**Kick-off: small storage water heater for the cupboard under a sink**

Cafés, workshops and older flats often have a sink far from the boiler. Their owners want hot water there without a plumber running a second pipe. We will make a small pressurised electric storage heater, 50,000 a year, at a factory cost of no more than 30 euros.

**Use**
- At least 7 litres of water, set by the user between 30 and 65 °C, with an off position.
- A full tank warms by 40 K within 17 minutes. The socket (230 V, CEE 7/7 plug) is shared, so we may draw 8 A at most.
- The water temperature is readable from 1.5 m, and the user sees whether it is heating.

**Fit**
- No more than 300 wide, 310 deep and 440 mm high, over controls, wall fixings and safety valve, without hoses and free cord.
- Stands on the cupboard floor or hangs on four 4.5 mm wall screws. Hanging, it must carry twice its full weight.
- No more than 4.3 kg empty, so one person can hang it.
- Hose connections on top, G1/2 male (ISO 228), 100 mm apart. Drips leave by an 8 mm drain hose.

**Water and safety**
- Rated pressure 0.75 MPa; relief between 0.75 and 0.85 MPa. The user flushes the relief by hand each month, with 25 N at most.
- Hot water must not run back into the main.
- Waterway from cold inlet to hot outlet nowhere under 50 mm².
- A stuck control or a dry start must end in a safe shut-off that stays off until reset by hand.
- IPX4; the cupboard is damp and the water may be hard.
- Heating parts can be changed with the heater on the wall.

**Our means**
We have presses, welding, machining, moulding, painting and electronics assembly in house. Suppliers cover castings, forgings, enamelling, extrusions, rubber, foam, springs, glass, heating elements and controls.

---

## What the cupboard and the main ask for

Two load cases rule the structure. The first is 0.75 MPa inside the tank, every day. The second is the full heater on the wall: 4.2 kg empty plus 7.7 kg of water is about 11.9 kg, so twice its weight is 233 N. I reckon with 240 N.

The heating power follows from time and current. I plan for 7.7 L, a tenth above the brief's 7 litres. Warming it by 40 K takes 7.7 × 4.19 × 40 = 1290 kJ. At 1200 W that lasts 17.9 minutes, too long. At 2000 W the current is 8.7 A, too much. I take 1500 W: 14.3 minutes before losses, and 6.5 A.

## A round tank in a square housing

A box-shaped tank would use the cupboard best, but a flat 200 mm panel under 0.75 MPa needs steel about 8 mm thick to stay near 140 MPa. Six such panels weigh 15 kg. The tank must be round.

A slim cylinder of 160 mm needs over 350 mm of height for 7 litres. With the 122 mm that this layout takes below the tank and above its crown, it passes the 440 mm limit. I choose 206 mm across and 269 mm high, upright, so hot water gathers at the top.

The wall is 0.91 mm stainless 304. Its hoop stress is 0.75 × 103 / 0.91 = 85 MPa; at knuckle and mouth I estimate under 140 MPa. Enamelled mild steel is the alternative, but at 1.5 mm sheet the tank's 0.2 m² would weigh about 0.9 kg more, and mass is already tight.

Two drawn cups make the tank. The upper cup's belled rim takes the lower one, so a lap weld closes the girth and the cups centre each other. Each pipe stands on a 46 mm pad, 2.66 mm thick, on a flat pressed in the crown. The pad spreads the hose loads over the thin sheet.

## One opening, underneath

Element, anode and sensors share one flange at the bottom. The top is taken by the pipes, and a low element heats the whole tank. The mouth is 68 mm wide, and pressure on it pushes with 0.75 × 3632 = 2720 N. Six M6 studs share that, 450 N or about 23 MPa each, on top of the gasket's clamping force. A 3 mm silicone gasket is squeezed by 0.5 mm, or 17 percent.

The bottom cap hooks on two pegs at the back and has a screw on each side, so it comes off on the wall. The flange then drops out with everything on it, given about 190 mm of free space below the feet.

The element is a folded hairpin in an 8 mm sheath. Over 600 mm of heated length it runs at 10 W/cm².

## In cold, out hot

Cold water runs down a long tube and leaves sideways near the floor, so it lifts the hot water instead of stirring it. A short tube collects under the dome. Both are polypropylene, 12 mm outside and 9 mm inside. Stainless tubes would work, but the cost target favours extruded pipe with moulded ends.

## Relief and check valve in one body

Separate check and relief valves mean two bodies and one more sealed joint. For cost and height I put both in one forged, nickel-plated brass body on the cold port.

The check poppet closes on a 10 mm inlet. Its spring preload is about 0.8 N, so it opens at 0.8 / 78.5 = 0.01 MPa. The tightest place is around the poppet's head: a 15 mm chamber less a 12 mm head and three wings leaves 58 mm².

The relief seal carries a 7 mm bead, 38.5 mm² inside. Its spring presses with 30.6 N as the bead lifts, which gives 0.80 MPa. Turning the setting screw by 0.6 mm either way covers 0.68 to 0.91 MPa, so springs can vary.

A red lever with a cam lifts the stem by 2 mm and stays open past centre. The spring reaches about 45 N on a heel arm of at most 4.2 mm; at 25 mm the finger feels at most 8 N before friction.

## Control and shut-off

A capillary thermostat from 30 to 65 °C switches the element directly, with no relay. A board drives two 0.8 inch digits and two lamps: red for heating, green for keeping warm. A pointer thermometer would be cheaper but hard to read at 1.5 m in a dark cupboard.

The shut-off is a separate two-pole cut-out, since a CEE 7/7 plug can go in either way round. A sensor in the water alone would miss a dry start, so its pocket is welded along a heated leg. There it runs an estimated 19 K above the water, 84 °C at the top setting. The 105 °C type leaves 21 K, or an estimated 9 K with high mains, a late thermostat and some scale. Its reset button sits under a screw cap on the left side.

## Sleeve, caps and wall

Two deep moulded half-shells would need large moulds. For cost I take one painted blank, bent into a sleeve between two shallow caps in V0 ABS. Foam shells fill the space to the tank.

The blank is 0.26 m² of 0.7 mm aluminium. Steel of 0.46 mm is cheaper, but weighs 0.26 × (0.46 × 7.85 − 0.7 × 2.7) = 0.45 kg more and takes the heater to 4.55 kg, past the limit. The aluminium is still slightly stiffer in bending. Thin aluminium is hard to spot-weld, so the seam's lap is clinched in the press. The sleeve's earth stud is stainless and pressed into a hole, since an aluminium one would be too soft. Its lug is tinned against corrosion and sits on a spot kept free of paint.

Such a thin sleeve should not carry the heater. Two hangers are bolted through it to brackets welded on the tank. The tank's axis is 120 mm from the wall and the hangers are 132 mm apart, so 240 N pulls the upper one outward with 220 N. Across its bolt hole, 1.9 mm steel then sees about 172 MPa, below the 235 MPa yield.

The control panel is a white V0 ABS bezel on a sponge gasket. It hooks behind the sleeve at the top and is screwed at the bottom. A wall behind it roofs the board.

## Processes at 50,000 a year

- Sheet parts are stamped. The cups are drawn first and pierced after, so the holes stay true.
- Plastic parts are moulded, with draft and fairly even walls; only the water tubes are extruded, and the labels die-cut from film.
- The valve body is forged, with 1 mm of stock on its machined ends. Stem and setting screw are turned from bar.
- Element, thermostat, cut-out, display, anode, cord and fasteners are bought.

## Order of assembly

1. Weld pads, pipes, mouth ring, studs, girth and brackets; test for leaks.
2. Braze the pockets into the flange, then laser-weld the element, which keeps its end seals cool. Bolt the flange on.
3. Push in the water tubes and fit the lower foam.
4. Fit gland, cut-out and earth stud to the sleeve. Lower the tank in and bolt on the hangers.
5. Hook in the finished panel, insert the sensors and connect the wires.
6. Add upper foam, caps, collars, knob and valve; test and label.

## Check against the brief

- **Size:** met. 258 wide from cord gland to screw heads, 277 deep from knob to wall, 391 mm high over the valve, against 300, 310 and 440 mm.
- **Mass:** not yet sure. 4.55 − 0.45 = 4.10 kg against 4.3 kg; the full cord adds up to 0.1 kg, which gives 4.2 kg, to be weighed. Sheet tolerances could use up the rest and must be summed. Brackets, second hanger and port pads are the price of a sound wall fixing and firm ports, and the aluminium sleeve makes up for them. Its sheet costs more than steel, and the clinched seam and pressed earth stud are to be tested.
- **Water:** met, 7.7 L against 7 L.
- **Heating and current:** 6.5 A meets the 8 A, as does 7.5 A with mains and element high. About 15 minutes with losses meets the 17, but an element 10 percent low takes 16.7, so its tolerance must be fixed.
- **Setting range and off:** met by the thermostat chosen, 30 to 65 °C with off.
- **Display:** met; the digits are about 20 mm high, and 1.5 m needs only about 8 mm. The red lamp shows heating.
- **Ports and drain:** met, G1/2 male at 100 mm; the barbed spout takes an 8 mm hose.
- **Rated pressure:** 85 MPa in the wall, against a yield of about 210 MPa; bending in the flange to be worked out; knuckle, mouth and welds to be tested.
- **Relief:** by sum 0.80 MPa, set on each valve, between 0.75 and 0.85. Each 0.1 mm of set in the seal takes off 0.02 MPa, so its creep must be tested.
- **Flushing force:** about 10 N with friction, to be tested.
- **Backflow:** the check valve closes with 0.8 N; its tightness at low back pressure isn't shown and must be tested.
- **Waterway:** met, 58 mm² at the poppet against 50 mm².
- **Hanging at twice the weight:** 172 against 235 MPa at the hangers' bolt holes. Bending at their keyholes and in the brackets is still to be worked out; the bracket welds and the thin tank wall under them to be worked out and tested.
- **Shut-off:** to be tested. I estimate a trip about 26 s after a dry start, and with the water near 86 °C if the thermostat sticks.
- **IPX4:** to be tested.
- **Hard water:** open; scaling at 10 W/cm² must be tested and a descaling interval set.
- **Change on the wall:** met, with the space below. There is no drain, so the tank must first be siphoned; about 0.4 L stays below the inlet tube's holes and runs out at the flange.
- **Cost:** not costed; the parts must be priced against 30 euros before release.

Three weak spots remain. The plain check valve sends all expansion out of the spout, about 0.15 L per full heating from cold, so the drain hose is not optional. The open lever rests on the stem and bears only about 50 N at its tip, so its saddle must be made stronger. The foam is only 3.6 to 4.5 mm thick behind the tank and 9 to 10 mm beside it, so standing loss must be measured, and the foam thickened if it is high.

design.py (build123d, millimetres) builds the pieces and their assembly, and ends with product, the parts list, where each made piece names the folder of its shop programs. Its other words: bodies: what moves as one, the first standing still; joins: how the copies of a body hold; joints: a tree, each at 0 in the pose drawn; holds_by: the pair that keeps a setting, or hand, or load; stops: copies that meet at the end of a range; followers: pushed along until they touch; springs: their two ends; cables: drawn only; order: each copy with the way it comes from, and how far; show: about six seconds of the product at work; carries: the load of its use; yearly: how many are made in a year; spec: the ratings, loads, sizes and flows of such a product; turn: leaves its place by turning. Part 1 of 2:

FILE: design.py
"""Under-sink storage water heater: 8 L, 230 V, 1500 W, 0.75 MPa."""
from math import asin, atan2, cos, degrees, hypot, pi, radians, sin, sqrt, tan

from build123d import *


# Housing
WIDTH, DEPTH, HEIGHT, CORNER = 230, 240, 322, 45
WALL, ROOT_R, DRAFT, LEAST_DRAFT = 2.5, 0.8, 1, 0.6
RIM, RIM_OVER, RIM_ROUND = 7, 0.8, 3
SKIRT_H, SKIRT_T, SKIRT_PLAY, PAD_W, PAD_PLAY = 11, 1.6, 0.3, 8, 0.03
FOOT_H, FOOT_D, FOOT_PITCH = 4, 20, (150, 160)  # the feet keep the weep holes off the floor
SLEEVE_T, SLEEVE_H, SLEEVE_Z, TOP_Z = 0.7, HEIGHT - 2 * RIM, FOOT_H + RIM, FOOT_H + HEIGHT
SEAM_X, SEAM_LAP, SEAM_STEP = -62, 12, 0.74  # clinched lap at the back
SCREW_Y, SCREW_IN = -71, 4.5
CAP_HOLE, CAP_PILOT, TAB_W, TAB_T, TAB_PITCH, TAB_IN = 3.8, 2.8, 10, 3, 4.4, 11.4
SIDE_SCREWS = [((WIDTH / 2, SCREW_Y), (1, 0)), ((-WIDTH / 2, SCREW_Y), (-1, 0))]
TOP_SCREWS = [*SIDE_SCREWS, ((0, DEPTH / 2), (0, 1))]
PEG_X, PEG_D, PEG_L = 45, 3.6, 2.5  # the bottom cap hooks in at the back, so it comes off on the wall
WEEP_D, WEEPS = 6, [(x, y) for x in (-60, 60) for y in (-111, 111)]  # roofed by the foam, far from live parts
GLAND_Y, GLAND_Z, GLAND_D, EARTH_Y, EARTH_Z = 61, 38, 16, 34, 46  # on the left side, clear of the wall
LIMIT_Y, LIMIT_Z, LIMIT_BODY, LIMIT_BUSH = -5, 42, (32, 40, 22), 10  # the cut-out is reset from the left side
LIMIT_TABS, LIMIT_NUT = [(-9, y) for y in (15, 5, -5, -15)], 5
SIDE_ENTRIES = [(GLAND_Y, GLAND_Z, GLAND_D), (LIMIT_Y, LIMIT_Z, LIMIT_BUSH), (EARTH_Y, EARTH_Z, 4)]
HANGER_T, HANGER_H, HANGER_ZS, BEND_R = 1.9, 32, (244, 112), 2  # two alike, each bolted through the sleeve to the tank
HANGER_WEB, HANGER_SPAN, HANGER_OFF, HANGER_PITCH, HANGER_HOLE = 100, 152, 9, 80, 5.5
KEY_PITCH, KEY_D, KEY_W, KEY_RISE = 130, 10, 5, 11  # for 4.5 mm wall screws
LABEL_T = 0.2
RATING, RATING_AT = (70, 45), (-34, 281)
ENERGY, ENERGY_AT = (45, 65), (26, 272)
STICKER, STICKER_AT = (38, 24), (-30, 243.5)

# Control panel: x to the right, y up, z out of the sleeve's front
PANEL_Z, BEZEL_W, BEZEL_H, BEZEL_R, RAISE = 115, 79, 178, 12, 7
FASCIA_T, FASCIA_IN = 1.2, 1.2
CUTOUT_W, CUTOUT_H, CUTOUT_R = 68, 156, 3
BEZEL_SCREWS = [(-26, -81), (26, -81)]  # reached from below, with the bottom cap off
HOOD_T, HOOD_H, HOOD_PLAY = 1.5, 8, 0.3  # a wall through the cut-out stiffens the bezel and roofs the board
HOOK_PITCH, HOOK_W, HOOK_L, HOOK_T, HOOK_PLAY = 40, 10, 2.3, 2, 0.2
SPONGE_IN, SPONGE_W, SPONGE_T, SPONGE_SQUEEZE = 1.3, 3.5, 2, 0.6  # the panel's gasket
UPSTAND_D, UPSTAND_T, UPSTAND_H, KEY_HOLE = 14.5, 1.5, 4.5, 4  # under the knob
BOSS_D, PILOT, SCREW_HOLE = 6.4, 2.3, 3.2
KNOB_Y, KNOB_D, KNOB_H, KNOB_WALL, KNOB_GAP = -50.5, 35, 19, 2, 0.8
KNOB_RIBS, KNOB_RIB_D, KNOB_RIB_H, KNOB_HUB, KNOB_SEAT = 48, 1.8, 14, 9.8, 3
GRIP_D, GRIP_BITE, GRIP_ANGLE, GRIP_PITCH, GRIP_LEAD = 0.9, 0.12, 50, 2.6, 5  # crush ribs in the knob
DIAL_OFF, DIAL_TURN, DIAL_R = 258, 262, 22.5
TICKS, TICK_PITCH, TICK_GAP, TICK_W, DOT_D = 14, 17.5, 1, (2, 3.6), 2.4
SPINDLE_D, SPINDLE_FLAT, SPINDLE_HOLE = 6, 4.6, 7  # 6 mm flatted thermostat spindle
STAT_PITCH, STAT_Z, STAT_BODY, STAT_BRIDGE, STAT_TAB_X = 28, 3.5, (36, 34, 18), 6, 9
DISPLAY_Y, DISPLAY, WINDOW = 30.5, (35.8, 25.8, 10), (34, 24)  # 0.8 inch dual display
DIGIT_PITCH, DIGIT_W, DIGIT_H, DIGIT_BAR, DIGIT_LEAN = 17.8, 9.6, 18, 1.6, 7
PIN_PITCH, PIN_ROWS, PIN_HOLE = 2.54, 20.32, 0.9
LAMP_X, LAMP_Y, LAMP_D, LAMP_HOLE, LAMP_TIP = 12, 11, 3, 4.2, 0.2
PANE, PANE_Y, PANE_T, PANE_RELIEF = (43, 42), 26, 1, (3, 12)
BOARD_W, BOARD_H, BOARD_T, BOARD_Y = 62, 98, 1.6, 22
BOARD_Z = RAISE - PANE_T - DISPLAY[2]
BOARD_SCREWS = [(x, y) for x in (-26.5, 26.5) for y in (-44.5, 44.5)]
DISPLAY_PINS = [(side * (k - 4) * PIN_PITCH, -side * PIN_ROWS / 2) for side in (1, -1) for k in range(9)]
MAINS_PLUG, MAINS_PITCH, PROBE_PLUG = (-7, -43), 7.5, (22, 29)

# Ports: G1/2 male, ISO 228
G12, G12_PITCH, G12_MINOR = 20.955, 1.814, 18.7
PORT_X, PORT_Y, PORT_Z, PORT_THREAD = 50, 40, 353, 13
NIPPLE_D, NIPPLE_WALL, NIPPLE_NECK = 21.3, 4, 24  # 1/2 inch pipe, turned as far as the collar grips
NIPPLE_SEAT, RECESS_D, RECESS_H, LEAD_IN = 14.2, 15.8, 2, 1.2
COLLAR_D, COLLAR_TOP, COLLAR_H, COLLAR_T = 39, 24, 6.5, 1.5
GROMMET_HOLE, GROMMET_D, GROMMET_LIP, GROMMET_GRIP = 25, 28, 1.5, 0.3  # under the collars
TUBE_D, TUBE_T, INLET_L, OUTLET_L = 12, 1.5, 283, 61  # the outlet's upper holes lie at the tank's roof
TUBE_HOLE, TUBE_HOLES = 6, (11, 20)
INSERT_L, INSERT_NECK, INSERT_BORE, PLUG_L = 15, 8, 10.4, 5
GATE_SUNK = 0.6  # the insert's gate lies on a flat of its lip, so that the vestige clears the nipple

# Tank of 7.8 L: at 0.75 MPa, 85 MPa in the wall and under 140 at knuckle and mouth
TANK_D, TANK_T, TANK_Y, CROWN_R, KNUCKLE_R = 206, 0.91, 9, 160, 39
LAND_Z, GIRTH_Z, CROWN_Z, LAND_R, LAND_BLEND = 48, 182, 317, 53, 6
GIRTH_LAP, GIRTH_STEP, GIRTH_PLAY = 6, 3, 0.05  # the upper cup's belled rim takes the lower one
PORT_PAD_D, PORT_PAD_T, PORT_PAD_BORE, PORT_FLAT, PORT_HOLE = 46, 2.66, 16, 50, 20  # a pad on a pressed flat spreads each pipe's load
FLAT_RISE = sqrt(CROWN_R**2 - (PORT_FLAT / 2) ** 2)
PORT_TILT = degrees(asin(hypot(PORT_X, PORT_Y - TANK_Y) / (FLAT_RISE + PORT_PAD_T)))
PORT_TURNS = [Rot(0, 0, degrees(atan2(PORT_Y - TANK_Y, x))) for x in (-PORT_X, PORT_X)]
PORT_FLATS = [Pos(0, 0, CROWN_Z - GIRTH_Z - CROWN_R) * turn * Rot(0, PORT_TILT, 0) * Pos(0, 0, FLAT_RISE) for turn in PORT_TURNS]
NIPPLE_L = PORT_Z - CROWN_Z + CROWN_R - (FLAT_RISE + PORT_PAD_T) * cos(radians(PORT_TILT))
BRACKET_T, BRACKET_H, BRACKET_WEB, BRACKET_FOOT, BRACKET_LEAN = 1.52, 25, 104, 16, 35
BRACKET_TAP, BRACKET_COLLAR, JIG_HOLE = 5, 1.6, 5
BRACKET_LEG = DEPTH / 2 - SLEEVE_T - TANK_Y - BRACKET_T / 2 - ((TANK_D + BRACKET_T) / 2 - BRACKET_WEB / 2 * sin(radians(BRACKET_LEAN))) / cos(radians(BRACKET_LEAN))
LAND_SAG = CROWN_R - sqrt(CROWN_R**2 - LAND_R**2)
MOUTH_D, FLANGE_D, RING_T, PLATE_T, BOLT_PCD, BOLT_HOLE = 68, 104, 4.76, 3.04, 86, 6.6
GASKET_T, GASKET_SQUEEZE = 3, 0.5
FLANGE_Z = LAND_Z - RING_T - PLATE_T - GASKET_T + GASKET_SQUEEZE
DISH_R, DISH_FOOT, DISH_H, DISH_BLEND = 26, 32, 3.5, 4
BOLTS = [(BOLT_PCD / 2 * cos(radians(a)), BOLT_PCD / 2 * sin(radians(a))) for a in range(0, 360, 60)]
SHEATH_D, SHEATH_HOLE, LEG_X, LEG_Y, LOOP_R = 8, 8.1, 18, -6, 12
ELEMENT_TOP, ELEMENT_LOW, ELEMENT_TAIL, TERMINAL_L = 160, 48, 6, 9.5  # the terminals end above the bottom cap's brim
POCKET_X, POCKET_Y, POCKET_L, POCKET_T, POCKET_FLAT, POCKET_TAIL = 7, -19, 140, 0.5, 5, 3
GUARD = (LEG_X, LEG_Y + 2 * LOOP_R - SHEATH_D)  # the cut-out's pocket lies against a heated leg, so that it also trips dry
ANODE_Y, ANODE_D, ANODE_L, FLANGE_EARTH = 2, 16, 110, (-37, 21)
FLANGE_HOLES = [(s * x, y) for s in (-1, 1) for x, y in ((LEG_X, LEG_Y), (POCKET_X, POCKET_Y))] + [GUARD]
SPLIT_Z, FOAM_DRAFT, FOAM_STEP, FOAM_FOOT, FOAM_SKIN, FOAM_PLAY = 204, 1, 15, 20, 6.5, 0.3
WELL_D, CHANNEL_W, GROOVE_Z, BAY_X, BAY_W, BAY_Z, SLOT_X, SLOT_W = 116, 76, 42, 90, 108, 60, 51, 38

# Safety valve with a plain check valve: G1/2 female below, G1/2 male above; branch sizes run outward from the main axis
VALVE_Z, VALVE_L, VALVE_D, VALVE_THREAD, HEX_AF, HEX_H = 346, 45, 23, 11, 25, 10.5
BRANCH_Z, BRANCH_D, BRANCH_L, LIP_D, LIP_L, LIP_FLARE = 19, 15, 32, 18, 2, 3
COVER_D, COVER_BORE, COVER_T = 17, 4.3, 0.91
LUG_D, LUG_UP, LUG_HOLE, FORGE_STOCK = 5.5, 11, 2, 1
SPOUT_X, SPOUT_D, SPOUT_L, SPOUT_BORE = 20, 8, 25, 5  # for an 8 mm drain hose and its clip
SPOUT_ROOT, BARB_D, BARB_TIP, BARB_L, BARB_BACK = 13.5, 9.2, 7.2, 4, 0.8
UNION_D, UNION_BORE, UNION_T, UNION_SQUEEZE = 18.5, 12, 3, 0.5
UNDERCUT_D, UNDERCUT_W = 21.2, 1.5  # the thread runs out in it; the land above it centres the washer
ENGAGED = PORT_Z - VALVE_Z
SHOULDER = ENGAGED + UNION_T - UNION_SQUEEZE
CHAMBER_D, SEAT_Z, INLET_D = 15, 33, 10
CHECK_D, CHECK_T, CHECK_SQUEEZE, CHECK_LIFT, CHECK_NOSE = 12, 1.5, 0.2, 3, 5
CHECK_SHANK, CHECK_ROD, GUIDE_H, GUIDE_T, GUIDE_HUB, WING_PLAY = 4, 2.6, 5, 1.2, 6.4, 0.2
POPPET_Z = SEAT_Z + CHECK_SQUEEZE - 2 * CHECK_T
CHECK_SPRING = dict(wire=0.5, outer=6, active_coils=10, free_length=18.2, fitted_length=round(POPPET_Z - SHOULDER - GUIDE_H, 2))  # opens at 0.01 MPa
RELIEF_X, RELIEF_PORT, RELIEF_BORE, RELIEF_LIFT = 10, 5.5, 11, 2.9
DISC_D, DISC_T, DISC_SQUEEZE, DISC_SUNK = 8.4, 3, 0.4, 2.2
BEAD_D, BEAD_R = 7, 0.6  # the sealing line: a bead on the seal in place of a raised seat
STEM_HEAD, STEM_HEAD_L, STEM_COLLAR, STEM_D = 9.8, 3.5, 6.2, 4
SETTER_D, SETTER_PITCH, SETTER_L, SETTER_BORE, SETTER_KEY, SETTER_KEY_D = 12, 1, 4.5, 4.1, 3.9, 1.5
SETTER_IN = 0.6  # below the end of the branch: 0.6 either way sets 0.68 to 0.91 MPa
SETTER_X, TAP_L = BRANCH_L - SETTER_IN, 2 * SETTER_IN + SETTER_L + 1.5 * SETTER_PITCH
KEY_DEPTH = 1.6
STEM_X = RELIEF_X + DISC_T - DISC_SQUEEZE - DISC_SUNK
RELIEF_SPRING = dict(wire=1.2, outer=9, active_coils=5, free_length=16.6, fitted_length=round(SETTER_X - SETTER_L - STEM_X - STEM_HEAD_L, 2))  # 30.6 N as the bead lifts: 0.8 MPa
PIN_D, PIN_L, PIN_OFF, PIN_EDGE = 2, 8, 4.6, 3
LEVER_W, LEVER_SLOT, LEVER_L, LEVER_T, LEVER_PAD, LEVER_BACK = 9, 4.4, 25.5, 3.4, 14, 3.2
HEEL, HEEL_R, HEEL_BACK_R, LASH, LEVER_TURN = 6.6, 2.4, 3, 0.6, 90  # past the heel's corner the lever rests open, with 2 mm of lift
PIN_X, CAM_FACE, PAD_FACE = BRANCH_L + COVER_T + PIN_OFF, PIN_OFF - LASH, PIN_OFF + COVER_T

UP = (Align.CENTER, Align.CENTER, Align.MIN)
DOWN = (Align.CENTER, Align.CENTER, Align.MAX)


def section(*points):
    """Half section in r and z, to be revolved."""
    with BuildSketch(Plane.XZ) as half:
        with BuildLine():
            Polyline(*points, close=True)
        make_face()
    return half.sketch


def plan(inset, z=0):
    """The housing's outline, set in from the sleeve's outer face."""
    with BuildSketch(Plane.XY.offset(z)) as outline:
        RectangleRounded(WIDTH - 2 * inset, DEPTH - 2 * inset, CORNER - inset)
    return outline.sketch


def screw_planes(screws, z):
    return [Plane((*spot, z), x_dir=(0, 0, 1), z_dir=(*way, 0)) for spot, way in screws]


def rear_planes(x, z):
    return screw_planes([((side * x, DEPTH / 2), (0, 1)) for side in (-1, 1)], z)


def make_ring(outer, bore, height):
    with BuildPart() as ring:
        Cylinder(outer / 2, height, align=UP)
        Hole(bore / 2)
    return ring.part


# Housing

def make_sleeve():
    x, y = (WIDTH - SLEEVE_T) / 2, (DEPTH - SLEEVE_T) / 2
    with BuildPart() as sleeve:
        with BuildSketch():
            with BuildLine():
                FilletPolyline((SEAM_X - SEAM_LAP / 2, y), (x, y), (x, -y), (-x, -y), (-x, y + SEAM_STEP), (SEAM_X + SEAM_LAP / 2, y + SEAM_STEP), radius=CORNER - SLEEVE_T / 2)
            trace(line_width=SLEEVE_T)
        extrude(amount=SLEEVE_H)
        with BuildSketch(Plane((0, -DEPTH / 2, PANEL_Z - SLEEVE_Z), x_dir=(1, 0, 0), z_dir=(0, -1, 0))):
            RectangleRounded(CUTOUT_W, CUTOUT_H, CUTOUT_R)
            with Locations(BEZEL_SCREWS):
                Circle(SCREW_HOLE / 2)
        with BuildSketch(*screw_planes(SIDE_SCREWS, SCREW_IN), *rear_planes(PEG_X, SCREW_IN), *screw_planes(TOP_SCREWS, SLEEVE_H - SCREW_IN)):
            Circle(CAP_HOLE / 2)
        with BuildSketch(*[p for z in HANGER_ZS for p in rear_planes(HANGER_PITCH / 2, z - SLEEVE_Z)]):
            Circle(HANGER_HOLE / 2)
        for y, z, d in SIDE_ENTRIES:
            with BuildSketch(Plane((-WIDTH / 2, y, z - SLEEVE_Z), z_dir=(-1, 0, 0))):
                Circle(d / 2 + 0.1)
        extrude(amount=-1, mode=Mode.SUBTRACT)
    return sleeve.part


def make_cap(screws, holes, hole_d):
    """Outer face on z = 0, skirt upward."""
    skirt = SLEEVE_T + SKIRT_PLAY
    with BuildPart() as cap:
        extrude(plan(-RIM_OVER, RIM), -RIM, taper=DRAFT)
        fillet(cap.edges().group_by(Axis.Z)[0], RIM_ROUND)
        extrude(plan(skirt, RIM), SKIRT_H, taper=LEAST_DRAFT)
        extrude(plan(skirt + SKIRT_T, RIM + SKIRT_H), WALL - RIM - SKIRT_H, taper=LEAST_DRAFT, mode=Mode.SUBTRACT)
        fillet(cap.edges().filter_by_position(Axis.Z, WALL - 0.01, WALL + 0.01), ROOT_R)
        # Each screw draws the sleeve onto a pad, and bites in the skirt and in two tabs behind it.
        with BuildSketch(*[Plane((*spot, RIM), x_dir=(*way, 0)) for spot, way in screws]):
            with Locations((-SLEEVE_T - PAD_PLAY, 0)):
                Rectangle(SKIRT_T / 2, PAD_W, align=(Align.MAX, Align.CENTER))
        extrude(amount=2 * SCREW_IN, taper=LEAST_DRAFT)
        with BuildSketch(*[Plane((*spot, WALL), x_dir=(*way, 0)) for spot, way in screws]):
            with Locations((TAB_T / 2 - TAB_IN, 0), (TAB_T / 2 - TAB_IN + TAB_PITCH, 0)):
                RectangleRounded(TAB_T, TAB_W, 0.8)
        extrude(amount=RIM + SCREW_IN + TAB_W / 2 - WALL, taper=DRAFT)
        with Locations(screw_planes(screws, RIM + SCREW_IN)):
            Hole(CAP_PILOT / 2, TAB_IN)
        with Locations(holes):
            Hole(hole_d / 2)
    return cap.part


def make_top_cap():
    return make_cap(TOP_SCREWS, [(-PORT_X, PORT_Y), (PORT_X, PORT_Y)], GROMMET_HOLE)


def make_bottom_cap():
    with BuildPart() as cap:
        add(make_cap(SIDE_SCREWS, WEEPS, WEEP_D))
        with GridLocations(*FOOT_PITCH, 2, 2):
            Cone(FOOT_D / 2 - 0.1, FOOT_D / 2, FOOT_H, align=DOWN)
            Cone(FOOT_D / 2 - SKIRT_T + 0.1, FOOT_D / 2 - SKIRT_T, FOOT_H, align=DOWN, mode=Mode.SUBTRACT)
        with Locations([p.offset(-SLEEVE_T - 2 * SKIRT_PLAY) for p in rear_planes(PEG_X, RIM + SCREW_IN)]):
            Cone(PEG_D / 2, PEG_D / 2 - 0.3, PEG_L, align=UP)
    return cap.part


def hat(thickness, height, web, leg, foot, lean):
    """A strip with its web on z = 0, two legs upward and two feet outward; lengths along the middle of the sheet."""
    knee = Vector(web / 2, thickness / 2 + leg)
    half = [Vector(web / 2, thickness / 2), knee, knee + Vector(foot, 0).rotate(Axis.Z, lean)]
    with BuildPart() as strip:
        with BuildSketch(Plane.YZ):
            with BuildLine():
                FilletPolyline(*[(-p.X, p.Y) for p in half[::-1]], *half, radius=BEND_R + thickness / 2)
            trace(line_width=thickness)
        extrude(amount=height / 2, both=True)
    return strip.part


HANGER = (HANGER_T, HANGER_H, HANGER_WEB, HANGER_OFF - HANGER_T, (HANGER_SPAN - HANGER_WEB) / 2, 0)
BRACKET = (BRACKET_T, BRACKET_H, BRACKET_WEB, BRACKET_LEG, BRACKET_FOOT, BRACKET_LEAN)


def make_hanger():
    """The web lies on the sleeve and the feet on the wall; the keyholes' slots point to +x."""
    with BuildPart() as hanger:
        add(hat(*HANGER))
        with BuildSketch():
            with GridLocations(0, HANGER_PITCH, 1, 2):
                Circle(HANGER_HOLE / 2)
            with GridLocations(0, KEY_PITCH, 1, 2):
                SlotCenterToCenter(KEY_RISE, KEY_W)
                with Locations((-KEY_RISE / 2, 0)):
                    Circle(KEY_D / 2)
        extrude(amount=HANGER_OFF, mode=Mode.SUBTRACT)
    return hanger.part


def make_tank_bracket():
    """The web lies inside the sleeve and the feet on the tank; two drawn collars are tapped for the hanger's bolts."""
    with BuildPart() as bracket:
        add(hat(*BRACKET))
        Hole(JIG_HOLE / 2)
        with GridLocations(0, HANGER_PITCH, 1, 2):
            Cylinder((BRACKET_TAP + BRACKET_T) / 2, BRACKET_T + BRACKET_COLLAR, align=UP)
            Hole(BRACKET_TAP / 2)
    return bracket.part


def make_collar():
    bore, top, foot, hollow = G12 / 2 - 0.04, COLLAR_TOP / 2, COLLAR_D / 2, COLLAR_H - 2 * COLLAR_T
    with BuildPart() as collar:
        with BuildSketch(Plane.XZ):
            with BuildLine():
                Polyline((top, COLLAR_H), (bore, COLLAR_H), (bore, hollow), (top, hollow), (foot - 2 * COLLAR_T, 0), (foot, 0), (foot - 0.1, 0.8))
                RadiusArc((foot - 0.1, 0.8), (top, COLLAR_H), 16)
            make_face()
        revolve()
    return collar.part


def make_port_grommet():
    """The top cap's outer face lies on z = 0."""
    bore, groove, rim, low = NIPPLE_D / 2 - GROMMET_GRIP, GROMMET_HOLE / 2, GROMMET_D / 2, -WALL - GROMMET_LIP
    with BuildPart() as grommet:
        revolve(section((bore, GROMMET_LIP), (rim, GROMMET_LIP), (rim, 0), (groove, 0), (groove, -WALL), (rim, -WALL), (groove, low), (bore, low)))
    return grommet.part


def make_label(size):
    with BuildPart() as label:
        with BuildSketch():
            RectangleRounded(*size, 1)
        extrude(amount=LABEL_T)
    return label.part


def make_rating_label():
    return make_label(RATING)

def make_energy_label():
    return make_label(ENERGY)


def make_test_sticker():
    with BuildPart() as sticker:
        with BuildSketch():
            Ellipse(STICKER[0] / 2, STICKER[1] / 2)
        extrude(amount=LABEL_T)
    return sticker.part


# Control panel

def panel_plan(inset):
    return RectangleRounded(BEZEL_W - 2 * inset, BEZEL_H - 2 * inset, BEZEL_R - inset)

def hook_windows():
    """The openings under the fascia through which the mould forms the bezel's hooks."""
    with BuildPart() as windows:
        with BuildSketch(Plane((0, CUTOUT_H / 2 - HOOD_PLAY + HOOK_L / 2, -SLEEVE_T - HOOK_PLAY))):
            with GridLocations(HOOK_PITCH, 0, 2, 1):
                Rectangle(HOOK_W + 0.4, HOOK_L + 0.4)
        extrude(amount=RAISE + 1, taper=-DRAFT)
    return windows.part


def make_bezel():
    """It hooks behind the upper edge of the cut-out, and is screwed at the lower one."""
    inside, hood = RAISE - WALL, (CUTOUT_W - 2 * HOOD_PLAY, CUTOUT_H - 2 * HOOD_PLAY - HOOK_L)
    with BuildPart() as bezel:
        with BuildSketch():
            panel_plan(0)
        extrude(amount=RAISE, taper=2 * DRAFT)
        fillet(bezel.edges().group_by(Axis.Z)[-1], 0.8)
        with BuildSketch():
            panel_plan(WALL)
        extrude(amount=inside, taper=2 * DRAFT, mode=Mode.SUBTRACT)
        fillet(bezel.edges().filter_by_position(Axis.Z, inside - 0.01, inside + 0.01), ROOT_R)
        with BuildSketch():
            panel_plan(SPONGE_IN - 0.2)
        extrude(amount=SPONGE_T - SPONGE_SQUEEZE, taper=2 * DRAFT, mode=Mode.SUBTRACT)
        with BuildSketch(Plane((0, HOOK_L / 2, inside))):
            RectangleRounded(*hood, CUTOUT_R)
        extrude(amount=-inside - HOOD_H, taper=LEAST_DRAFT)
        with BuildSketch(Plane((0, HOOK_L / 2, inside))):
            RectangleRounded(hood[0] - 2 * HOOD_T, hood[1] - 2 * HOOD_T, CUTOUT_R - HOOD_T)
        extrude(amount=-inside - HOOD_H, taper=-LEAST_DRAFT, mode=Mode.SUBTRACT)
        with BuildSketch(Plane((0, CUTOUT_H / 2 - HOOD_PLAY + (HOOK_L - 1) / 2, -SLEEVE_T - HOOK_PLAY))):
            with GridLocations(HOOK_PITCH, 0, 2, 1):
                Rectangle(HOOK_W, HOOK_L + 1)
        extrude(amount=-HOOK_T, taper=DRAFT)
        add(hook_windows(), mode=Mode.SUBTRACT)
        board = [(x, y + BOARD_Y) for x, y in BOARD_SCREWS]
        for places, foot, pilot_top in ((BEZEL_SCREWS, 0, RAISE), (board, BOARD_Z, RAISE - 1.5)):
            with Locations([(x, y, foot) for x, y in places]):
                Cone(BOSS_D / 2 - 0.15, BOSS_D / 2, inside - foot, align=UP)
                Cone(PILOT / 2 + 0.05, PILOT / 2 - 0.07, pilot_top - foot, align=UP, mode=Mode.SUBTRACT)
        with Locations((0, KNOB_Y, RAISE)):
            with GridLocations(STAT_PITCH, 0, 2, 1):
                Cylinder(5, RAISE - STAT_Z, align=DOWN)
                CounterSinkHole(2.25, 4.5, counter_sink_angle=90)
            Hole(SPINDLE_HOLE / 2)
            Cone(UPSTAND_D / 2, UPSTAND_D / 2 - 0.1, UPSTAND_H, align=UP)
            Cone(UPSTAND_D / 2 - UPSTAND_T, UPSTAND_D / 2 - UPSTAND_T + 0.1, UPSTAND_H, align=UP, mode=Mode.SUBTRACT)
        with BuildSketch(Plane((0, PANE_Y, RAISE))):
            RectangleRounded(PANE[0] + 0.4, PANE[1] + 0.4, 2)
            with Locations((PANE[0] / 2, 0)):
                RectangleRounded(*PANE_RELIEF, 1)  # room for the vestige of the window's gate
        extrude(amount=-PANE_T, mode=Mode.SUBTRACT)
        with BuildSketch(Plane.XY.offset(inside)):
            with Locations((0, DISPLAY_Y)):
                RectangleRounded(DISPLAY[0] + 0.8, DISPLAY[1] + 0.8, 0.5)
            with Locations((-LAMP_X, LAMP_Y), (LAMP_X, LAMP_Y)):
                Circle(LAMP_HOLE / 2)
        extrude(amount=WALL, mode=Mode.SUBTRACT)
    return bezel.part


def make_panel_gasket():
    with BuildPart() as gasket:
        with BuildSketch():
            panel_plan(SPONGE_IN)
            offset(amount=-SPONGE_W, mode=Mode.SUBTRACT)
        extrude(amount=SPONGE_T)
    return gasket.part


def sights(play):
    """The clear patches over digits and lamps."""
    with BuildSketch() as patches:
        with Locations((0, DISPLAY_Y)):
            RectangleRounded(WINDOW[0] - play, WINDOW[1] - play, 0.5)
        with Locations((-LAMP_X, LAMP_Y), (LAMP_X, LAMP_Y)):
            Circle((LAMP_HOLE - play) / 2)
    return patches.sketch


def make_window():
    """Its plate is bonded between bezel and fascia, and its patches lie flush in the fascia; the lamps nest in it from behind."""
    with BuildPart() as window:
        with BuildSketch():
            with Locations((0, PANE_Y)):
                RectangleRounded(*PANE, 2)
        extrude(amount=-PANE_T)
        extrude(sights(0.2), FASCIA_T)
        with Locations([(x, LAMP_Y, LAMP_TIP - LAMP_D / 2) for x in (-LAMP_X, LAMP_X)]):
            Sphere(LAMP_D / 2 + 0.25, mode=Mode.SUBTRACT)
    return window.part


def make_fascia():
    first = DIAL_OFF - (DIAL_TURN - TICKS * TICK_PITCH) / 2
    gap = degrees(TICK_GAP / DIAL_R)
    with BuildPart() as fascia:
        with BuildSketch():
            panel_plan(FASCIA_IN)
            add(sights(0), mode=Mode.SUBTRACT)
            with Locations((0, KNOB_Y)):
                Circle(UPSTAND_D / 2 + 0.2, mode=Mode.SUBTRACT)
                with GridLocations(STAT_PITCH, 0, 2, 1):
                    Circle(KEY_HOLE / 2, mode=Mode.SUBTRACT)  # a key reaches the thermostat's screws
                with PolarLocations(DIAL_R, 2, DIAL_OFF, -DIAL_TURN, endpoint=True):
                    Circle(DOT_D / 2, mode=Mode.SUBTRACT)
        extrude(amount=FASCIA_T)
        # The dial's ticks widen from low to high.
        for k in range(TICKS):
            with BuildSketch(Plane((0, KNOB_Y, 0)).rotated((0, 0, first - k * TICK_PITCH - gap / 2))):
                with BuildLine():
                    CenterArc((0, 0), DIAL_R, 0, gap - TICK_PITCH)
                trace(line_width=TICK_W[0] + (TICK_W[1] - TICK_W[0]) * k / (TICKS - 1))
        extrude(amount=FASCIA_T, both=True, mode=Mode.SUBTRACT)
    return fascia.part


def flatted(d):
    """The spindle's section, with the flat toward -x."""
    with BuildSketch() as shape:
        Circle(d / 2)
        with Locations((d / 2 - SPINDLE_FLAT - (d - SPINDLE_D), 0)):
            Rectangle(d, d, align=(Align.MAX, Align.CENTER), mode=Mode.SUBTRACT)
    return shape.sketch


def make_knob():
    """Pointer toward +x."""
    r, hollow, lean = KNOB_D / 2, KNOB_H - KNOB_WALL, tan(radians(1.5 * DRAFT))
    with BuildPart() as knob:
        Cone(r, r - KNOB_H * lean, KNOB_H, align=UP)
        fillet(knob.edges().group_by(Axis.Z)[-1], 1)
        with PolarLocations(r - 0.4, KNOB_RIBS):
            Cone(KNOB_RIB_D / 2, KNOB_RIB_D / 2 - KNOB_RIB_H * lean, KNOB_RIB_H, align=UP)
        Cone(r - KNOB_WALL, r - KNOB_WALL - hollow * lean, hollow, align=UP, mode=Mode.SUBTRACT)
        Cone(KNOB_HUB / 2 - 0.3, KNOB_HUB / 2, hollow, align=UP)
        fillet(knob.edges().filter_by_position(Axis.Z, hollow - 0.01, hollow + 0.01), ROOT_R)
        seat = Pos(0, 0, hollow - KNOB_SEAT) * flatted(SPINDLE_D + 0.2)
        extrude(seat, KNOB_SEAT, mode=Mode.SUBTRACT)
        extrude(seat, KNOB_SEAT - hollow, taper=-LEAST_DRAFT, mode=Mode.SUBTRACT)
        stand = GRIP_D / 2 - GRIP_BITE
        ribs = [Rot(0, 0, s * GRIP_ANGLE) * Pos(SPINDLE_D / 2 + stand, 0) for s in (-1, 1)] + [Pos(SPINDLE_D / 2 - SPINDLE_FLAT - stand, s * GRIP_PITCH / 2) for s in (-1, 1)]
        with Locations((0, 0, hollow - KNOB_SEAT)), Locations(ribs):
            Cylinder(GRIP_D / 2, KNOB_SEAT, align=UP)
            Cone(0.1, GRIP_D / 2, GRIP_LEAD, align=DOWN)
        with Locations((r - 2, 0, KNOB_H)):
            Box(5, 1, 1, mode=Mode.SUBTRACT)
    return knob.part


def make_board():
    with BuildPart() as board:
        with BuildSketch():
            RectangleRounded(BOARD_W, BOARD_H, 2)
            with Locations(BOARD_SCREWS):
                Circle(SCREW_HOLE / 2, mode=Mode.SUBTRACT)
            with Locations([(x, y + DISPLAY_Y - BOARD_Y) for x, y in DISPLAY_PINS]):
                Circle(PIN_HOLE / 2, mode=Mode.SUBTRACT)
            with Locations((-LAMP_X, LAMP_Y - BOARD_Y), (LAMP_X, LAMP_Y - BOARD_Y)), GridLocations(PIN_PITCH, 0, 2, 1):
                Circle(PIN_HOLE / 2, mode=Mode.SUBTRACT)
        extrude(amount=BOARD_T)
    return board.part


def segments():
    """Seven bars and a point for each digit."""
    w, h, lean = DIGIT_W / 2, DIGIT_H / 2, tan(radians(DIGIT_LEAN))
    bars = [((0, y), DIGIT_W, 0) for y in (-h, 0, h)] + [((x, y), h, 90 - DIGIT_LEAN) for x in (-w, w) for y in (-h / 2, h / 2)]
    with BuildSketch() as face:
        with GridLocations(DIGIT_PITCH, 0, 2, 1):
            for (x, y), length, angle in bars:
                with Locations((x + y * lean, y)):
                    SlotOverall(length - 1.2, DIGIT_BAR, rotation=angle)
            with Locations((w + DIGIT_BAR, -h)):
                Circle(DIGIT_BAR / 2 - 0.1)
    return face.sketch


def make_display():
    with BuildPart() as display:
        Box(*DISPLAY, align=UP)
        extrude(Pos(0, 0, DISPLAY[2]) * segments(), -2, mode=Mode.SUBTRACT)
        with Locations((0, 0, DISPLAY[2] - 2)):
            Box(DISPLAY[0] - 2, DISPLAY[1] - 2, 1, align=DOWN, mode=Mode.SUBTRACT)
        with Locations(DISPLAY_PINS):
            Cylinder(0.3, BOARD_T + 1.5, align=DOWN)
    return display.part


def make_digits():
    """The display's cast diffuser."""
    with BuildPart() as digits:
        Box(DISPLAY[0] - 2, DISPLAY[1] - 2, 1, align=DOWN)
        extrude(segments(), 2)
    return digits.part


def make_lamp():
    """3 mm LED on its spacer."""
    tip = RAISE + LAMP_TIP - BOARD_Z
    with BuildPart() as lamp:
        Cylinder(LAMP_D / 2, tip, align=UP)
        fillet(lamp.edges().group_by(Axis.Z)[-1], LAMP_D / 2 - 0.1)
        Cylinder(2, tip - 4.5, align=UP)
        with GridLocations(PIN_PITCH, 0, 2, 1):
            Cylinder(0.3, BOARD_T + 1.5, align=DOWN)
    return lamp.part


def make_thermostat():
    w, h, d = STAT_BODY
    with BuildPart() as stat:
        Box(STAT_PITCH + 10, 16, STAT_BRIDGE, align=DOWN)
        Hole(SPINDLE_D / 2 + 0.05)
        with GridLocations(STAT_PITCH, 0, 2, 1):
            Hole(2)
        with Locations((0, 0, -STAT_BRIDGE)):
            Box(w, h, d, align=DOWN)
        with Locations((0, -h / 2 - 4, -STAT_BRIDGE - d + 4)), GridLocations(2 * STAT_TAB_X, 0, 2, 1):
            Box(6.3, 8, 0.8)
        with Locations((-STAT_PITCH / 2 - 9, 0, -STAT_BRIDGE)):
            Box(8, 6.3, 0.8, align=UP)  # the steel frame's earth tab
    return stat.part


def make_spindle():
    neck = RAISE + FASCIA_T - STAT_Z
    with BuildPart() as spindle:
        with Locations((0, 0, -STAT_BRIDGE)):
            Cylinder(SPINDLE_D / 2, STAT_BRIDGE + neck + KNOB_GAP + KNOB_H - KNOB_WALL, align=UP)
        with Locations((SPINDLE_D / 2 - SPINDLE_FLAT, 0, neck)):
            Box(SPINDLE_D, SPINDLE_D, KNOB_H, align=(Align.MAX, Align.CENTER, Align.MIN), mode=Mode.SUBTRACT)
    return spindle.part


# Tank

def dome(height, grow=0.0, land=False, flare=0.0, below=0.0, bell=0.0):
    """The solid within a torispherical cup, grown from the tank's outer skin. The rim lies on z = 0."""
    r, knuckle, crown = TANK_D / 2 + grow, KNUCKLE_R + grow, CROWN_R + grow
    centre = height + LAND_SAG * land - CROWN_R
    side = centre + sqrt((crown - knuckle) ** 2 - (r - knuckle) ** 2)
    angle = degrees(asin((r - knuckle) / (crown - knuckle)))
    with BuildPart() as solid:
        with BuildSketch(Plane.XZ) as half:
            with BuildLine():
                rim = [(r + bell, -below), (r + bell, 0), (r, GIRTH_STEP)] if bell else [(r + side * tan(radians(flare)), -below)]
                Polyline((0, centre + crown), (0, -below), *rim, (r, side))
                CenterArc((r - knuckle, side), knuckle, 0, 90 - angle)
                CenterArc((0, centre), crown, 90 - angle, angle)
            make_face()
            if land:
                split(bisect_by=Plane.XZ.offset(-height - grow))
                fillet(half.vertices().group_by(Axis.Y)[-1].sort_by(Axis.X)[-1], LAND_BLEND + grow)
        revolve()
    return solid.part


def upper_dome(grow, more=0):
    with BuildPart() as solid:
        add(dome(CROWN_Z - GIRTH_Z, grow, below=GIRTH_LAP + more, bell=TANK_T + GIRTH_PLAY))
        for flat in PORT_FLATS:
            split(bisect_by=Plane(flat).offset(grow), keep=Keep.BOTTOM)
    return solid.part


def lower_dome(grow, more=0):
    return dome(GIRTH_Z - LAND_Z, grow, land=True, below=more)


def make_upper_cup():
    with BuildPart() as cup:
        add(upper_dome(0))
        add(upper_dome(-TANK_T), mode=Mode.SUBTRACT)
        with Locations(PORT_FLATS):
            Hole(PORT_HOLE / 2, 2 * TANK_T)
    return cup.part


def make_lower_cup():
    with BuildPart() as cup:
        add(lower_dome(0))
        add(lower_dome(-TANK_T), mode=Mode.SUBTRACT)
        Hole(MOUTH_D / 2)
    return cup.part


def make_port_pad():
    return make_ring(PORT_PAD_D, PORT_PAD_BORE, PORT_PAD_T)


def make_mouth_ring():
    return make_ring(FLANGE_D, MOUTH_D, RING_T)


def make_gasket():
    with BuildPart() as gasket:
        add(make_ring(FLANGE_D, MOUTH_D, GASKET_T))
        with Locations(BOLTS):
            Hole(BOLT_HOLE / 2)
    return gasket.part


def dish(rise, radius, floor):
    """The solid between a floor and the flange's dry face (rise 0) or wet face (rise PLATE_T)."""
    shift = rise * tan(atan2(DISH_H, DISH_FOOT - DISH_R) / 2)
    with BuildPart() as solid:
        with BuildSketch(Plane.XZ) as half:
            Polygon((0, floor), (radius, floor), (radius, rise), (DISH_FOOT + shift, rise), (DISH_R + shift, DISH_H + rise), (0, DISH_H + rise), align=None)
            fillet(half.vertices().filter_by_position(Axis.X, DISH_R - 1, DISH_R + 2), DISH_BLEND + rise)
            fillet(half.vertices().filter_by_position(Axis.X, DISH_FOOT - 1, DISH_FOOT + 2), DISH_BLEND + PLATE_T - rise)
        revolve()
    return solid.part


def make_flange():
    with BuildPart() as flange:
        add(dish(PLATE_T, FLANGE_D / 2, -1))
        add(dish(0, FLANGE_D / 2, -1), mode=Mode.SUBTRACT)
        with Locations(BOLTS):
            Hole(BOLT_HOLE / 2)
        with Locations(FLANGE_HOLES):
            Hole(SHEATH_HOLE / 2)
    return flange.part


def make_element():
    """A folded hairpin, 600 mm heated: 10 W a square centimetre."""
    back = LEG_Y + 2 * LOOP_R
    with BuildPart() as element:
        with BuildLine() as path:
            for x in (-LEG_X, LEG_X):
                Line((x, LEG_Y, -ELEMENT_TAIL), (x, LEG_Y, ELEMENT_TOP))
                ThreePointArc((x, LEG_Y, ELEMENT_TOP), (x, LEG_Y + LOOP_R, ELEMENT_TOP + LOOP_R), (x, back, ELEMENT_TOP))
                Line((x, back, ELEMENT_TOP), (x, back, ELEMENT_LOW))
            ThreePointArc((-LEG_X, back, ELEMENT_LOW), (0, back, ELEMENT_LOW - LEG_X), (LEG_X, back, ELEMENT_LOW))
        with BuildSketch(Plane((-LEG_X, LEG_Y, -ELEMENT_TAIL))):
            Circle(SHEATH_D / 2)
        sweep(path=path.wire())
        with Locations((-LEG_X, LEG_Y, -ELEMENT_TAIL), (LEG_X, LEG_Y, -ELEMENT_TAIL)):
            Cylinder(3.5, 2.5, align=DOWN)
            Box(6.3, 0.8, TERMINAL_L, align=DOWN)
            with Locations((0, 0, ELEMENT_TAIL + DISH_H + PLATE_T)):
                Cylinder(SHEATH_D / 2 + 1, 1, align=UP)  # a collar sets each leg's height
    return element.part


def make_pocket():
    """A tube with its upper end pressed flat; the slit there is brazed shut with the flange's joints."""
    flat, wide = POCKET_L - POCKET_FLAT, pi * (SHEATH_D - POCKET_T) / 2 + POCKET_T
    neck = flat - 1.2 * SHEATH_D
    with BuildPart() as pocket:
        for wall, mode in ((0, Mode.ADD), (POCKET_T - 0.02, Mode.SUBTRACT)):
            with BuildSketch(Plane.XY.offset(neck)):
                Ellipse(SHEATH_D / 2 - wall, SHEATH_D / 2 - wall)
            with BuildSketch(Plane.XY.offset(flat)):
                Ellipse(wide / 2 - wall, POCKET_T - wall)
            loft(mode=mode)
        add(make_ring(SHEATH_D, SHEATH_D - 2 * POCKET_T, neck))
        with Locations((0, 0, flat)):
            Box(wide, 2 * POCKET_T, POCKET_FLAT, align=UP)
    return pocket.part


def make_sensor(length):
    """A sensor on its stiff lead, which ends below the pocket's mouth."""
    top = POCKET_L - 18
    with BuildPart() as sensor:
        revolve(section((0, -4), (1, -4), (1, top - length), (3, top - length + 2), (3, top), (0, top)))
    return sensor.part


def make_grommet():
    bore = SHEATH_D / 2 - POCKET_T
    with BuildPart() as grommet:
        revolve(section((0.9, -2), (5, -2), (5, 0), (bore + 0.1, 0), (bore + 0.1, 6), (0.9, 6)))
    return grommet.part


def make_anode():
    with BuildPart() as anode:
        Cylinder(ANODE_D / 2, ANODE_L, align=UP)
        Cylinder(3, 8, align=DOWN)
    return anode.part


def make_nipple():
    """Sealing face on z = 0; the foot is mitred to stand upright on its pad."""
    r, pipe, long = G12 / 2, NIPPLE_D / 2, NIPPLE_L + NIPPLE_D / 2
    with BuildPart() as nipple:
        revolve(section((0, -long), (pipe, -long), (pipe, -NIPPLE_NECK - 1), (r, -NIPPLE_NECK), (r, -LEAD_IN), (r - LEAD_IN, 0), (0, 0)))
        split(bisect_by=Plane(Pos(0, 0, -NIPPLE_L) * Rot(0, PORT_TILT, 0)))
        CounterBoreHole(pipe - NIPPLE_WALL, RECESS_D / 2, RECESS_H)
        Hole(NIPPLE_SEAT / 2, INSERT_L + 1)
    return nipple.part


def make_tube_insert():
    grip, lip, bore = NIPPLE_SEAT / 2 + 0.04, RECESS_D / 2 - 0.1, INSERT_BORE / 2
    with BuildPart() as insert:
        revolve(section((bore, 0), (lip, 0), (lip - 0.05, -RECESS_H), (grip, -RECESS_H), (grip, -RECESS_H - 2.8), (grip - 0.2, -INSERT_L),
                        (TUBE_D / 2 + 0.12, -INSERT_L), (TUBE_D / 2, -INSERT_NECK), (bore - 0.15, -INSERT_NECK)))
        with Locations((lip - GATE_SUNK, 0, 0)):
            Box(RECESS_D, RECESS_D, RECESS_H, align=(Align.MIN, Align.CENTER, Align.MAX), mode=Mode.SUBTRACT)
    return insert.part


def make_water_tube(length):
    with BuildPart() as tube:
        add(make_ring(TUBE_D, TUBE_D - 2 * TUBE_T, length))
        with Locations([Pos(0, 0, z) * Rot(90, 0, 0) for z in TUBE_HOLES]):
            Hole(TUBE_HOLE / 2)
    return tube.part


def make_inlet_tube():
    return make_water_tube(INLET_L)


def make_outlet_tube():
    return make_water_tube(OUTLET_L)


def make_tube_plug():
    r = TUBE_D / 2 - TUBE_T
    with BuildPart() as plug:
        revolve(section((0, -TUBE_T), (TUBE_D / 2, -TUBE_T), (TUBE_D / 2, 0), (r, 0), (r, 3), (r - 0.3, PLUG_L), (r - 1.3, PLUG_L), (r - 1.5, 0), (0, 0)))
    return plug.part


def bracket_slots(z):
    """The ways through the foam for the legs of the bracket at that height."""
    with BuildPart() as slots:
        with BuildSketch():
            with Locations((-SLOT_X, DEPTH / 2), (SLOT_X, DEPTH / 2)):
                Rectangle(SLOT_W, 2 * (BRACKET_LEG + BRACKET_FOOT + 6))
        extrude(amount=abs(z - SPLIT_Z) + BRACKET_H / 2 + 1, taper=FOAM_DRAFT)
    return slots.part

def foam_shell(height, reach, land, bracket_z):
    """Split face on z = 0; the back clears the brackets' webs, and a narrower foot the cap's skirt and screws."""
    inset = SLEEVE_T + FOAM_PLAY
    with BuildPart() as shell:
        with BuildSketch():
            with Locations((0, -BRACKET_T / 2)):
                RectangleRounded(WIDTH - 2 * inset, DEPTH - 2 * inset - BRACKET_T, CORNER - inset)
        extrude(amount=height - FOAM_FOOT, taper=FOAM_DRAFT)
        extrude(plan(FOAM_STEP, height - FOAM_FOOT), FOAM_FOOT, taper=FOAM_DRAFT)
        fillet(shell.edges().group_by(Axis.Z)[-1], 3)
        with Locations((0, TANK_Y)):
            add(dome(reach, land=land, flare=FOAM_DRAFT), mode=Mode.SUBTRACT)
        add(bracket_slots(bracket_z), mode=Mode.SUBTRACT)
    return shell.part

def make_upper_foam():
    height = TOP_Z - WALL - SPLIT_Z
    with BuildPart() as foam:
        add(foam_shell(height, CROWN_Z - SPLIT_Z, False, HANGER_ZS[0]))
        with Locations((-PORT_X, PORT_Y), (PORT_X, PORT_Y)):
            Cone(GROMMET_D / 2 + 3, GROMMET_D / 2 + 1, height, align=UP, mode=Mode.SUBTRACT)
            Cone(PORT_FLAT / 2 + 2, PORT_FLAT / 2, CROWN_Z - SPLIT_Z, align=UP, mode=Mode.SUBTRACT)
    return foam.part


def make_lower_foam():
    """Modelled upside down, so the bay for cord and cut-out lies at +x. Grooves lead from the flange's well to that bay and to the panel."""
    height = SPLIT_Z - FOOT_H - WALL
    with BuildPart() as foam:
        add(foam_shell(height, SPLIT_Z - LAND_Z, True, HANGER_ZS[1]))
        with Locations((0, TANK_Y)):
            Cone(WELL_D / 2 - 3.5, WELL_D / 2, height, align=UP, mode=Mode.SUBTRACT)
        with BuildSketch():
            with Locations((0, TANK_Y - TANK_D / 2 - FOAM_SKIN)):
                Rectangle(CHANNEL_W, 60, align=(Align.CENTER, Align.MAX))
        extrude(amount=height, taper=-FOAM_DRAFT, mode=Mode.SUBTRACT)
        with BuildSketch(Plane((BAY_X, TANK_Y - CHANNEL_W / 2 - 2, SPLIT_Z - BAY_Z))):
            Rectangle(60, BAY_W, align=(Align.MIN, Align.MIN))
        extrude(amount=BAY_Z, taper=-FOAM_DRAFT, mode=Mode.SUBTRACT)
        for angle in (-90, 0):
            with BuildSketch(Plane((0, TANK_Y, SPLIT_Z - GROOVE_Z)).rotated((0, 0, angle))):
                Rectangle(WIDTH, CHANNEL_W, align=(Align.MIN, Align.CENTER))
            extrude(amount=GROOVE_Z, taper=-FOAM_DRAFT, mode=Mode.SUBTRACT)
    return foam.part


def make_cutout():
    """The frame lies on z = 0, and the reset button stands in its fixing bush."""
    with BuildPart() as cutout:
        Box(*LIMIT_BODY, align=DOWN)
        Cylinder(LIMIT_BUSH / 2, 10, align=UP)
        Cylinder(2, 13, align=UP)
        with Locations([(x, y, -LIMIT_BODY[2]) for x, y in LIMIT_TABS]):
            Box(6.3, 0.8, 8, align=DOWN)
        with Locations((0, LIMIT_BODY[1] / 2 + 4, -5)):
            Box(6.3, 8, 0.8)  # the frame's earth tab
    return cutout.part


def make_reset_cap():
    with BuildPart() as cap:
        Cylinder(LIMIT_BUSH / 2 + 2, 11, align=UP)
        fillet(cap.edges().group_by(Axis.Z)[-1], 2)
        Cylinder(LIMIT_BUSH / 2, 9, align=UP, mode=Mode.SUBTRACT)
    return cap.part


# Safety valve

BRANCH = Plane((0, 0, BRANCH_Z), x_dir=(0, 0, 1), z_dir=(-1, 0, 0))
SPOUT = Plane((-SPOUT_X, 0, BRANCH_Z), z_dir=(0, 1, 0))


def make_valve_forging():
    """Parted through both axes, with stock on the four ends."""
    r, corner, end = VALVE_D / 2, HEX_AF / sqrt(3) + 0.1, BRANCH_L + FORGE_STOCK
    with BuildPart() as forging:
        with BuildSketch(Plane.XY.offset(-2 * FORGE_STOCK)):
            RegularPolygon(HEX_AF / 2, 6, major_radius=False)
        extrude(amount=2 * VALVE_L)
        revolve(section((0, -FORGE_STOCK - 0.8), (r - 1, -FORGE_STOCK), (corner, 1.3), (corner, HEX_H - 1.3), (r, HEX_H + 0.5),
                        (r, VALVE_L + FORGE_STOCK), (0, VALVE_L + FORGE_STOCK + 0.8)), mode=Mode.INTERSECT)
        revolve(BRANCH * section((0, 0), (BRANCH_D / 2, 0), (BRANCH_D / 2, BRANCH_L - LIP_L - LIP_FLARE), (LIP_D / 2, BRANCH_L - LIP_L), (LIP_D / 2, end), (0, end + 0.7)),
                Axis(BRANCH.origin, BRANCH.z_dir))
        with BuildSketch(BRANCH.offset(BRANCH_L - LIP_L)):
            with Locations((LUG_UP - 2, 0)):
                SlotCenterToCenter(4, LUG_D)
        extrude(amount=LIP_L + FORGE_STOCK)
        with Locations(SPOUT):
            Cone(BARB_D / 2 + 1.8, BARB_D / 2 + 0.4, SPOUT_L + FORGE_STOCK, align=UP)
    return forging.part


def make_valve_body():
    r, neck, land = G12 / 2, VALVE_L - VALVE_THREAD, ENGAGED + UNDERCUT_W
    with BuildPart() as body:
        add(make_valve_forging())
        revolve(section((0, -3), (20, -3), (20, 0), (r, 0), (r, ENGAGED), (UNDERCUT_D / 2, ENGAGED), (UNDERCUT_D / 2, land), (G12_MINOR / 2, land), (G12_MINOR / 2, SHOULDER),
                        (CHAMBER_D / 2, SHOULDER), (CHAMBER_D / 2, SEAT_Z), (INLET_D / 2, SEAT_Z), (INLET_D / 2, VALVE_L), (r - LEAD_IN, VALVE_L), (r, VALVE_L - LEAD_IN), (r, neck),
                        (r + 2, neck - 2), (r + 2, VALVE_L + 3), (0, VALVE_L + 3)), mode=Mode.SUBTRACT)
        with Locations(BRANCH.offset(BRANCH_L)):
            Cylinder(LIP_D, 3, align=UP, mode=Mode.SUBTRACT)
            CounterBoreHole(RELIEF_PORT / 2, RELIEF_BORE / 2, BRANCH_L - RELIEF_X, BRANCH_L)
            Hole(SETTER_D / 2, TAP_L)
            with Locations((LUG_UP, 0)):
                Hole(LUG_HOLE / 2, 2 * LIP_L)
        barb, hose = SPOUT_L - BARB_L, SPOUT_D / 2
        revolve(SPOUT * section((0, 0), (SPOUT_BORE / 2, 0), (SPOUT_BORE / 2, SPOUT_L), (BARB_TIP / 2, SPOUT_L), (BARB_D / 2, barb), (hose, barb - BARB_BACK),
                                (hose, SPOUT_ROOT), (SPOUT_D, SPOUT_ROOT), (SPOUT_D, SPOUT_L + 3), (0, SPOUT_L + 3)), Axis(SPOUT.origin, SPOUT.z_dir), mode=Mode.SUBTRACT)
    return body.part


def make_check_poppet():
    """The head's underside lies on z = 0. The nose stays in the inlet at full lift, so the seal can't come off; three wings centre the head."""
    foot, tip = SHOULDER - POPPET_Z, 2 * CHECK_T + CHECK_LIFT + 1
    stop, shank, rod, nose = foot + GUIDE_H + CHECK_LIFT, CHECK_SHANK / 2, CHECK_ROD / 2, CHECK_NOSE / 2
    with BuildPart() as poppet:
        revolve(section((0, foot), (rod - 0.08, foot), (rod, stop), (shank - 0.15, stop), (shank, 0), (CHECK_D / 2, 0), (CHECK_D / 2, CHECK_T),
                        (nose + 0.1, CHECK_T), (nose + 0.1, 2 * CHECK_T), (nose - 0.3, tip), (1.1, tip), (1, CHECK_T), (0, CHECK_T)))
        with PolarLocations(CHAMBER_D / 2 - WING_PLAY, 3, 60):
            Box(3, CHECK_T, CHECK_T, align=(Align.MAX, Align.CENTER, Align.MIN))
    return poppet.part


def make_check_seal():
    return make_ring(CHECK_D, CHECK_NOSE, CHECK_T)


def make_check_guide():
    r = CHAMBER_D / 2 + 0.04
    with BuildPart() as guide:
        with BuildSketch():
            Circle(r)
            Circle(r - GUIDE_T, mode=Mode.SUBTRACT)
            with PolarLocations(0, 3):
                Rectangle(r - GUIDE_T / 2, GUIDE_T, align=(Align.MIN, Align.CENTER))
            Circle(GUIDE_HUB / 2)
            Circle(CHECK_ROD / 2 + 0.12, mode=Mode.SUBTRACT)
        extrude(amount=GUIDE_H)
    return guide.part


def make_relief_stem():
    """The face of the seal's cup lies on z = 0."""
    stop, end, rod = SETTER_X - SETTER_L - RELIEF_LIFT - STEM_X, PIN_X + PIN_EDGE - STEM_X, STEM_D / 2
    with BuildPart() as stem:
        revolve(section((0, DISC_SUNK), (DISC_D / 2 - 0.1, DISC_SUNK), (DISC_D / 2 - 0.1, 0), (STEM_HEAD / 2, 0), (STEM_HEAD / 2, STEM_HEAD_L), (STEM_COLLAR / 2, STEM_HEAD_L),
                        (STEM_COLLAR / 2, stop), (rod, stop), (rod, end - 0.4), (rod - 0.4, end), (0, end)))
        with Locations(Pos(0, 0, PIN_X - STEM_X) * Rot(90, 0, 0)):
            Hole(PIN_D / 2 - 0.01)
    return stem.part


def make_relief_seal():
    with BuildPart() as seal:
        with Locations((0, 0, BEAD_R)):
            Cylinder(DISC_D / 2, DISC_T - BEAD_R, align=UP)
            Torus(BEAD_D / 2, BEAD_R)
    return seal.part


def make_valve_cover():
    """It hides the setting screw, and the lever's cam runs on it."""
    return make_ring(COVER_D, COVER_BORE, COVER_T)


def make_setting_screw():
    with BuildPart() as screw:
        Cylinder(SETTER_D / 2, SETTER_L, align=DOWN)
        chamfer(screw.edges().group_by(Axis.Z)[0], 0.6)
        Hole(SETTER_BORE / 2)
        with GridLocations(0, 2 * SETTER_KEY, 1, 2):
            Hole(SETTER_KEY_D / 2, KEY_DEPTH)
    return screw.part
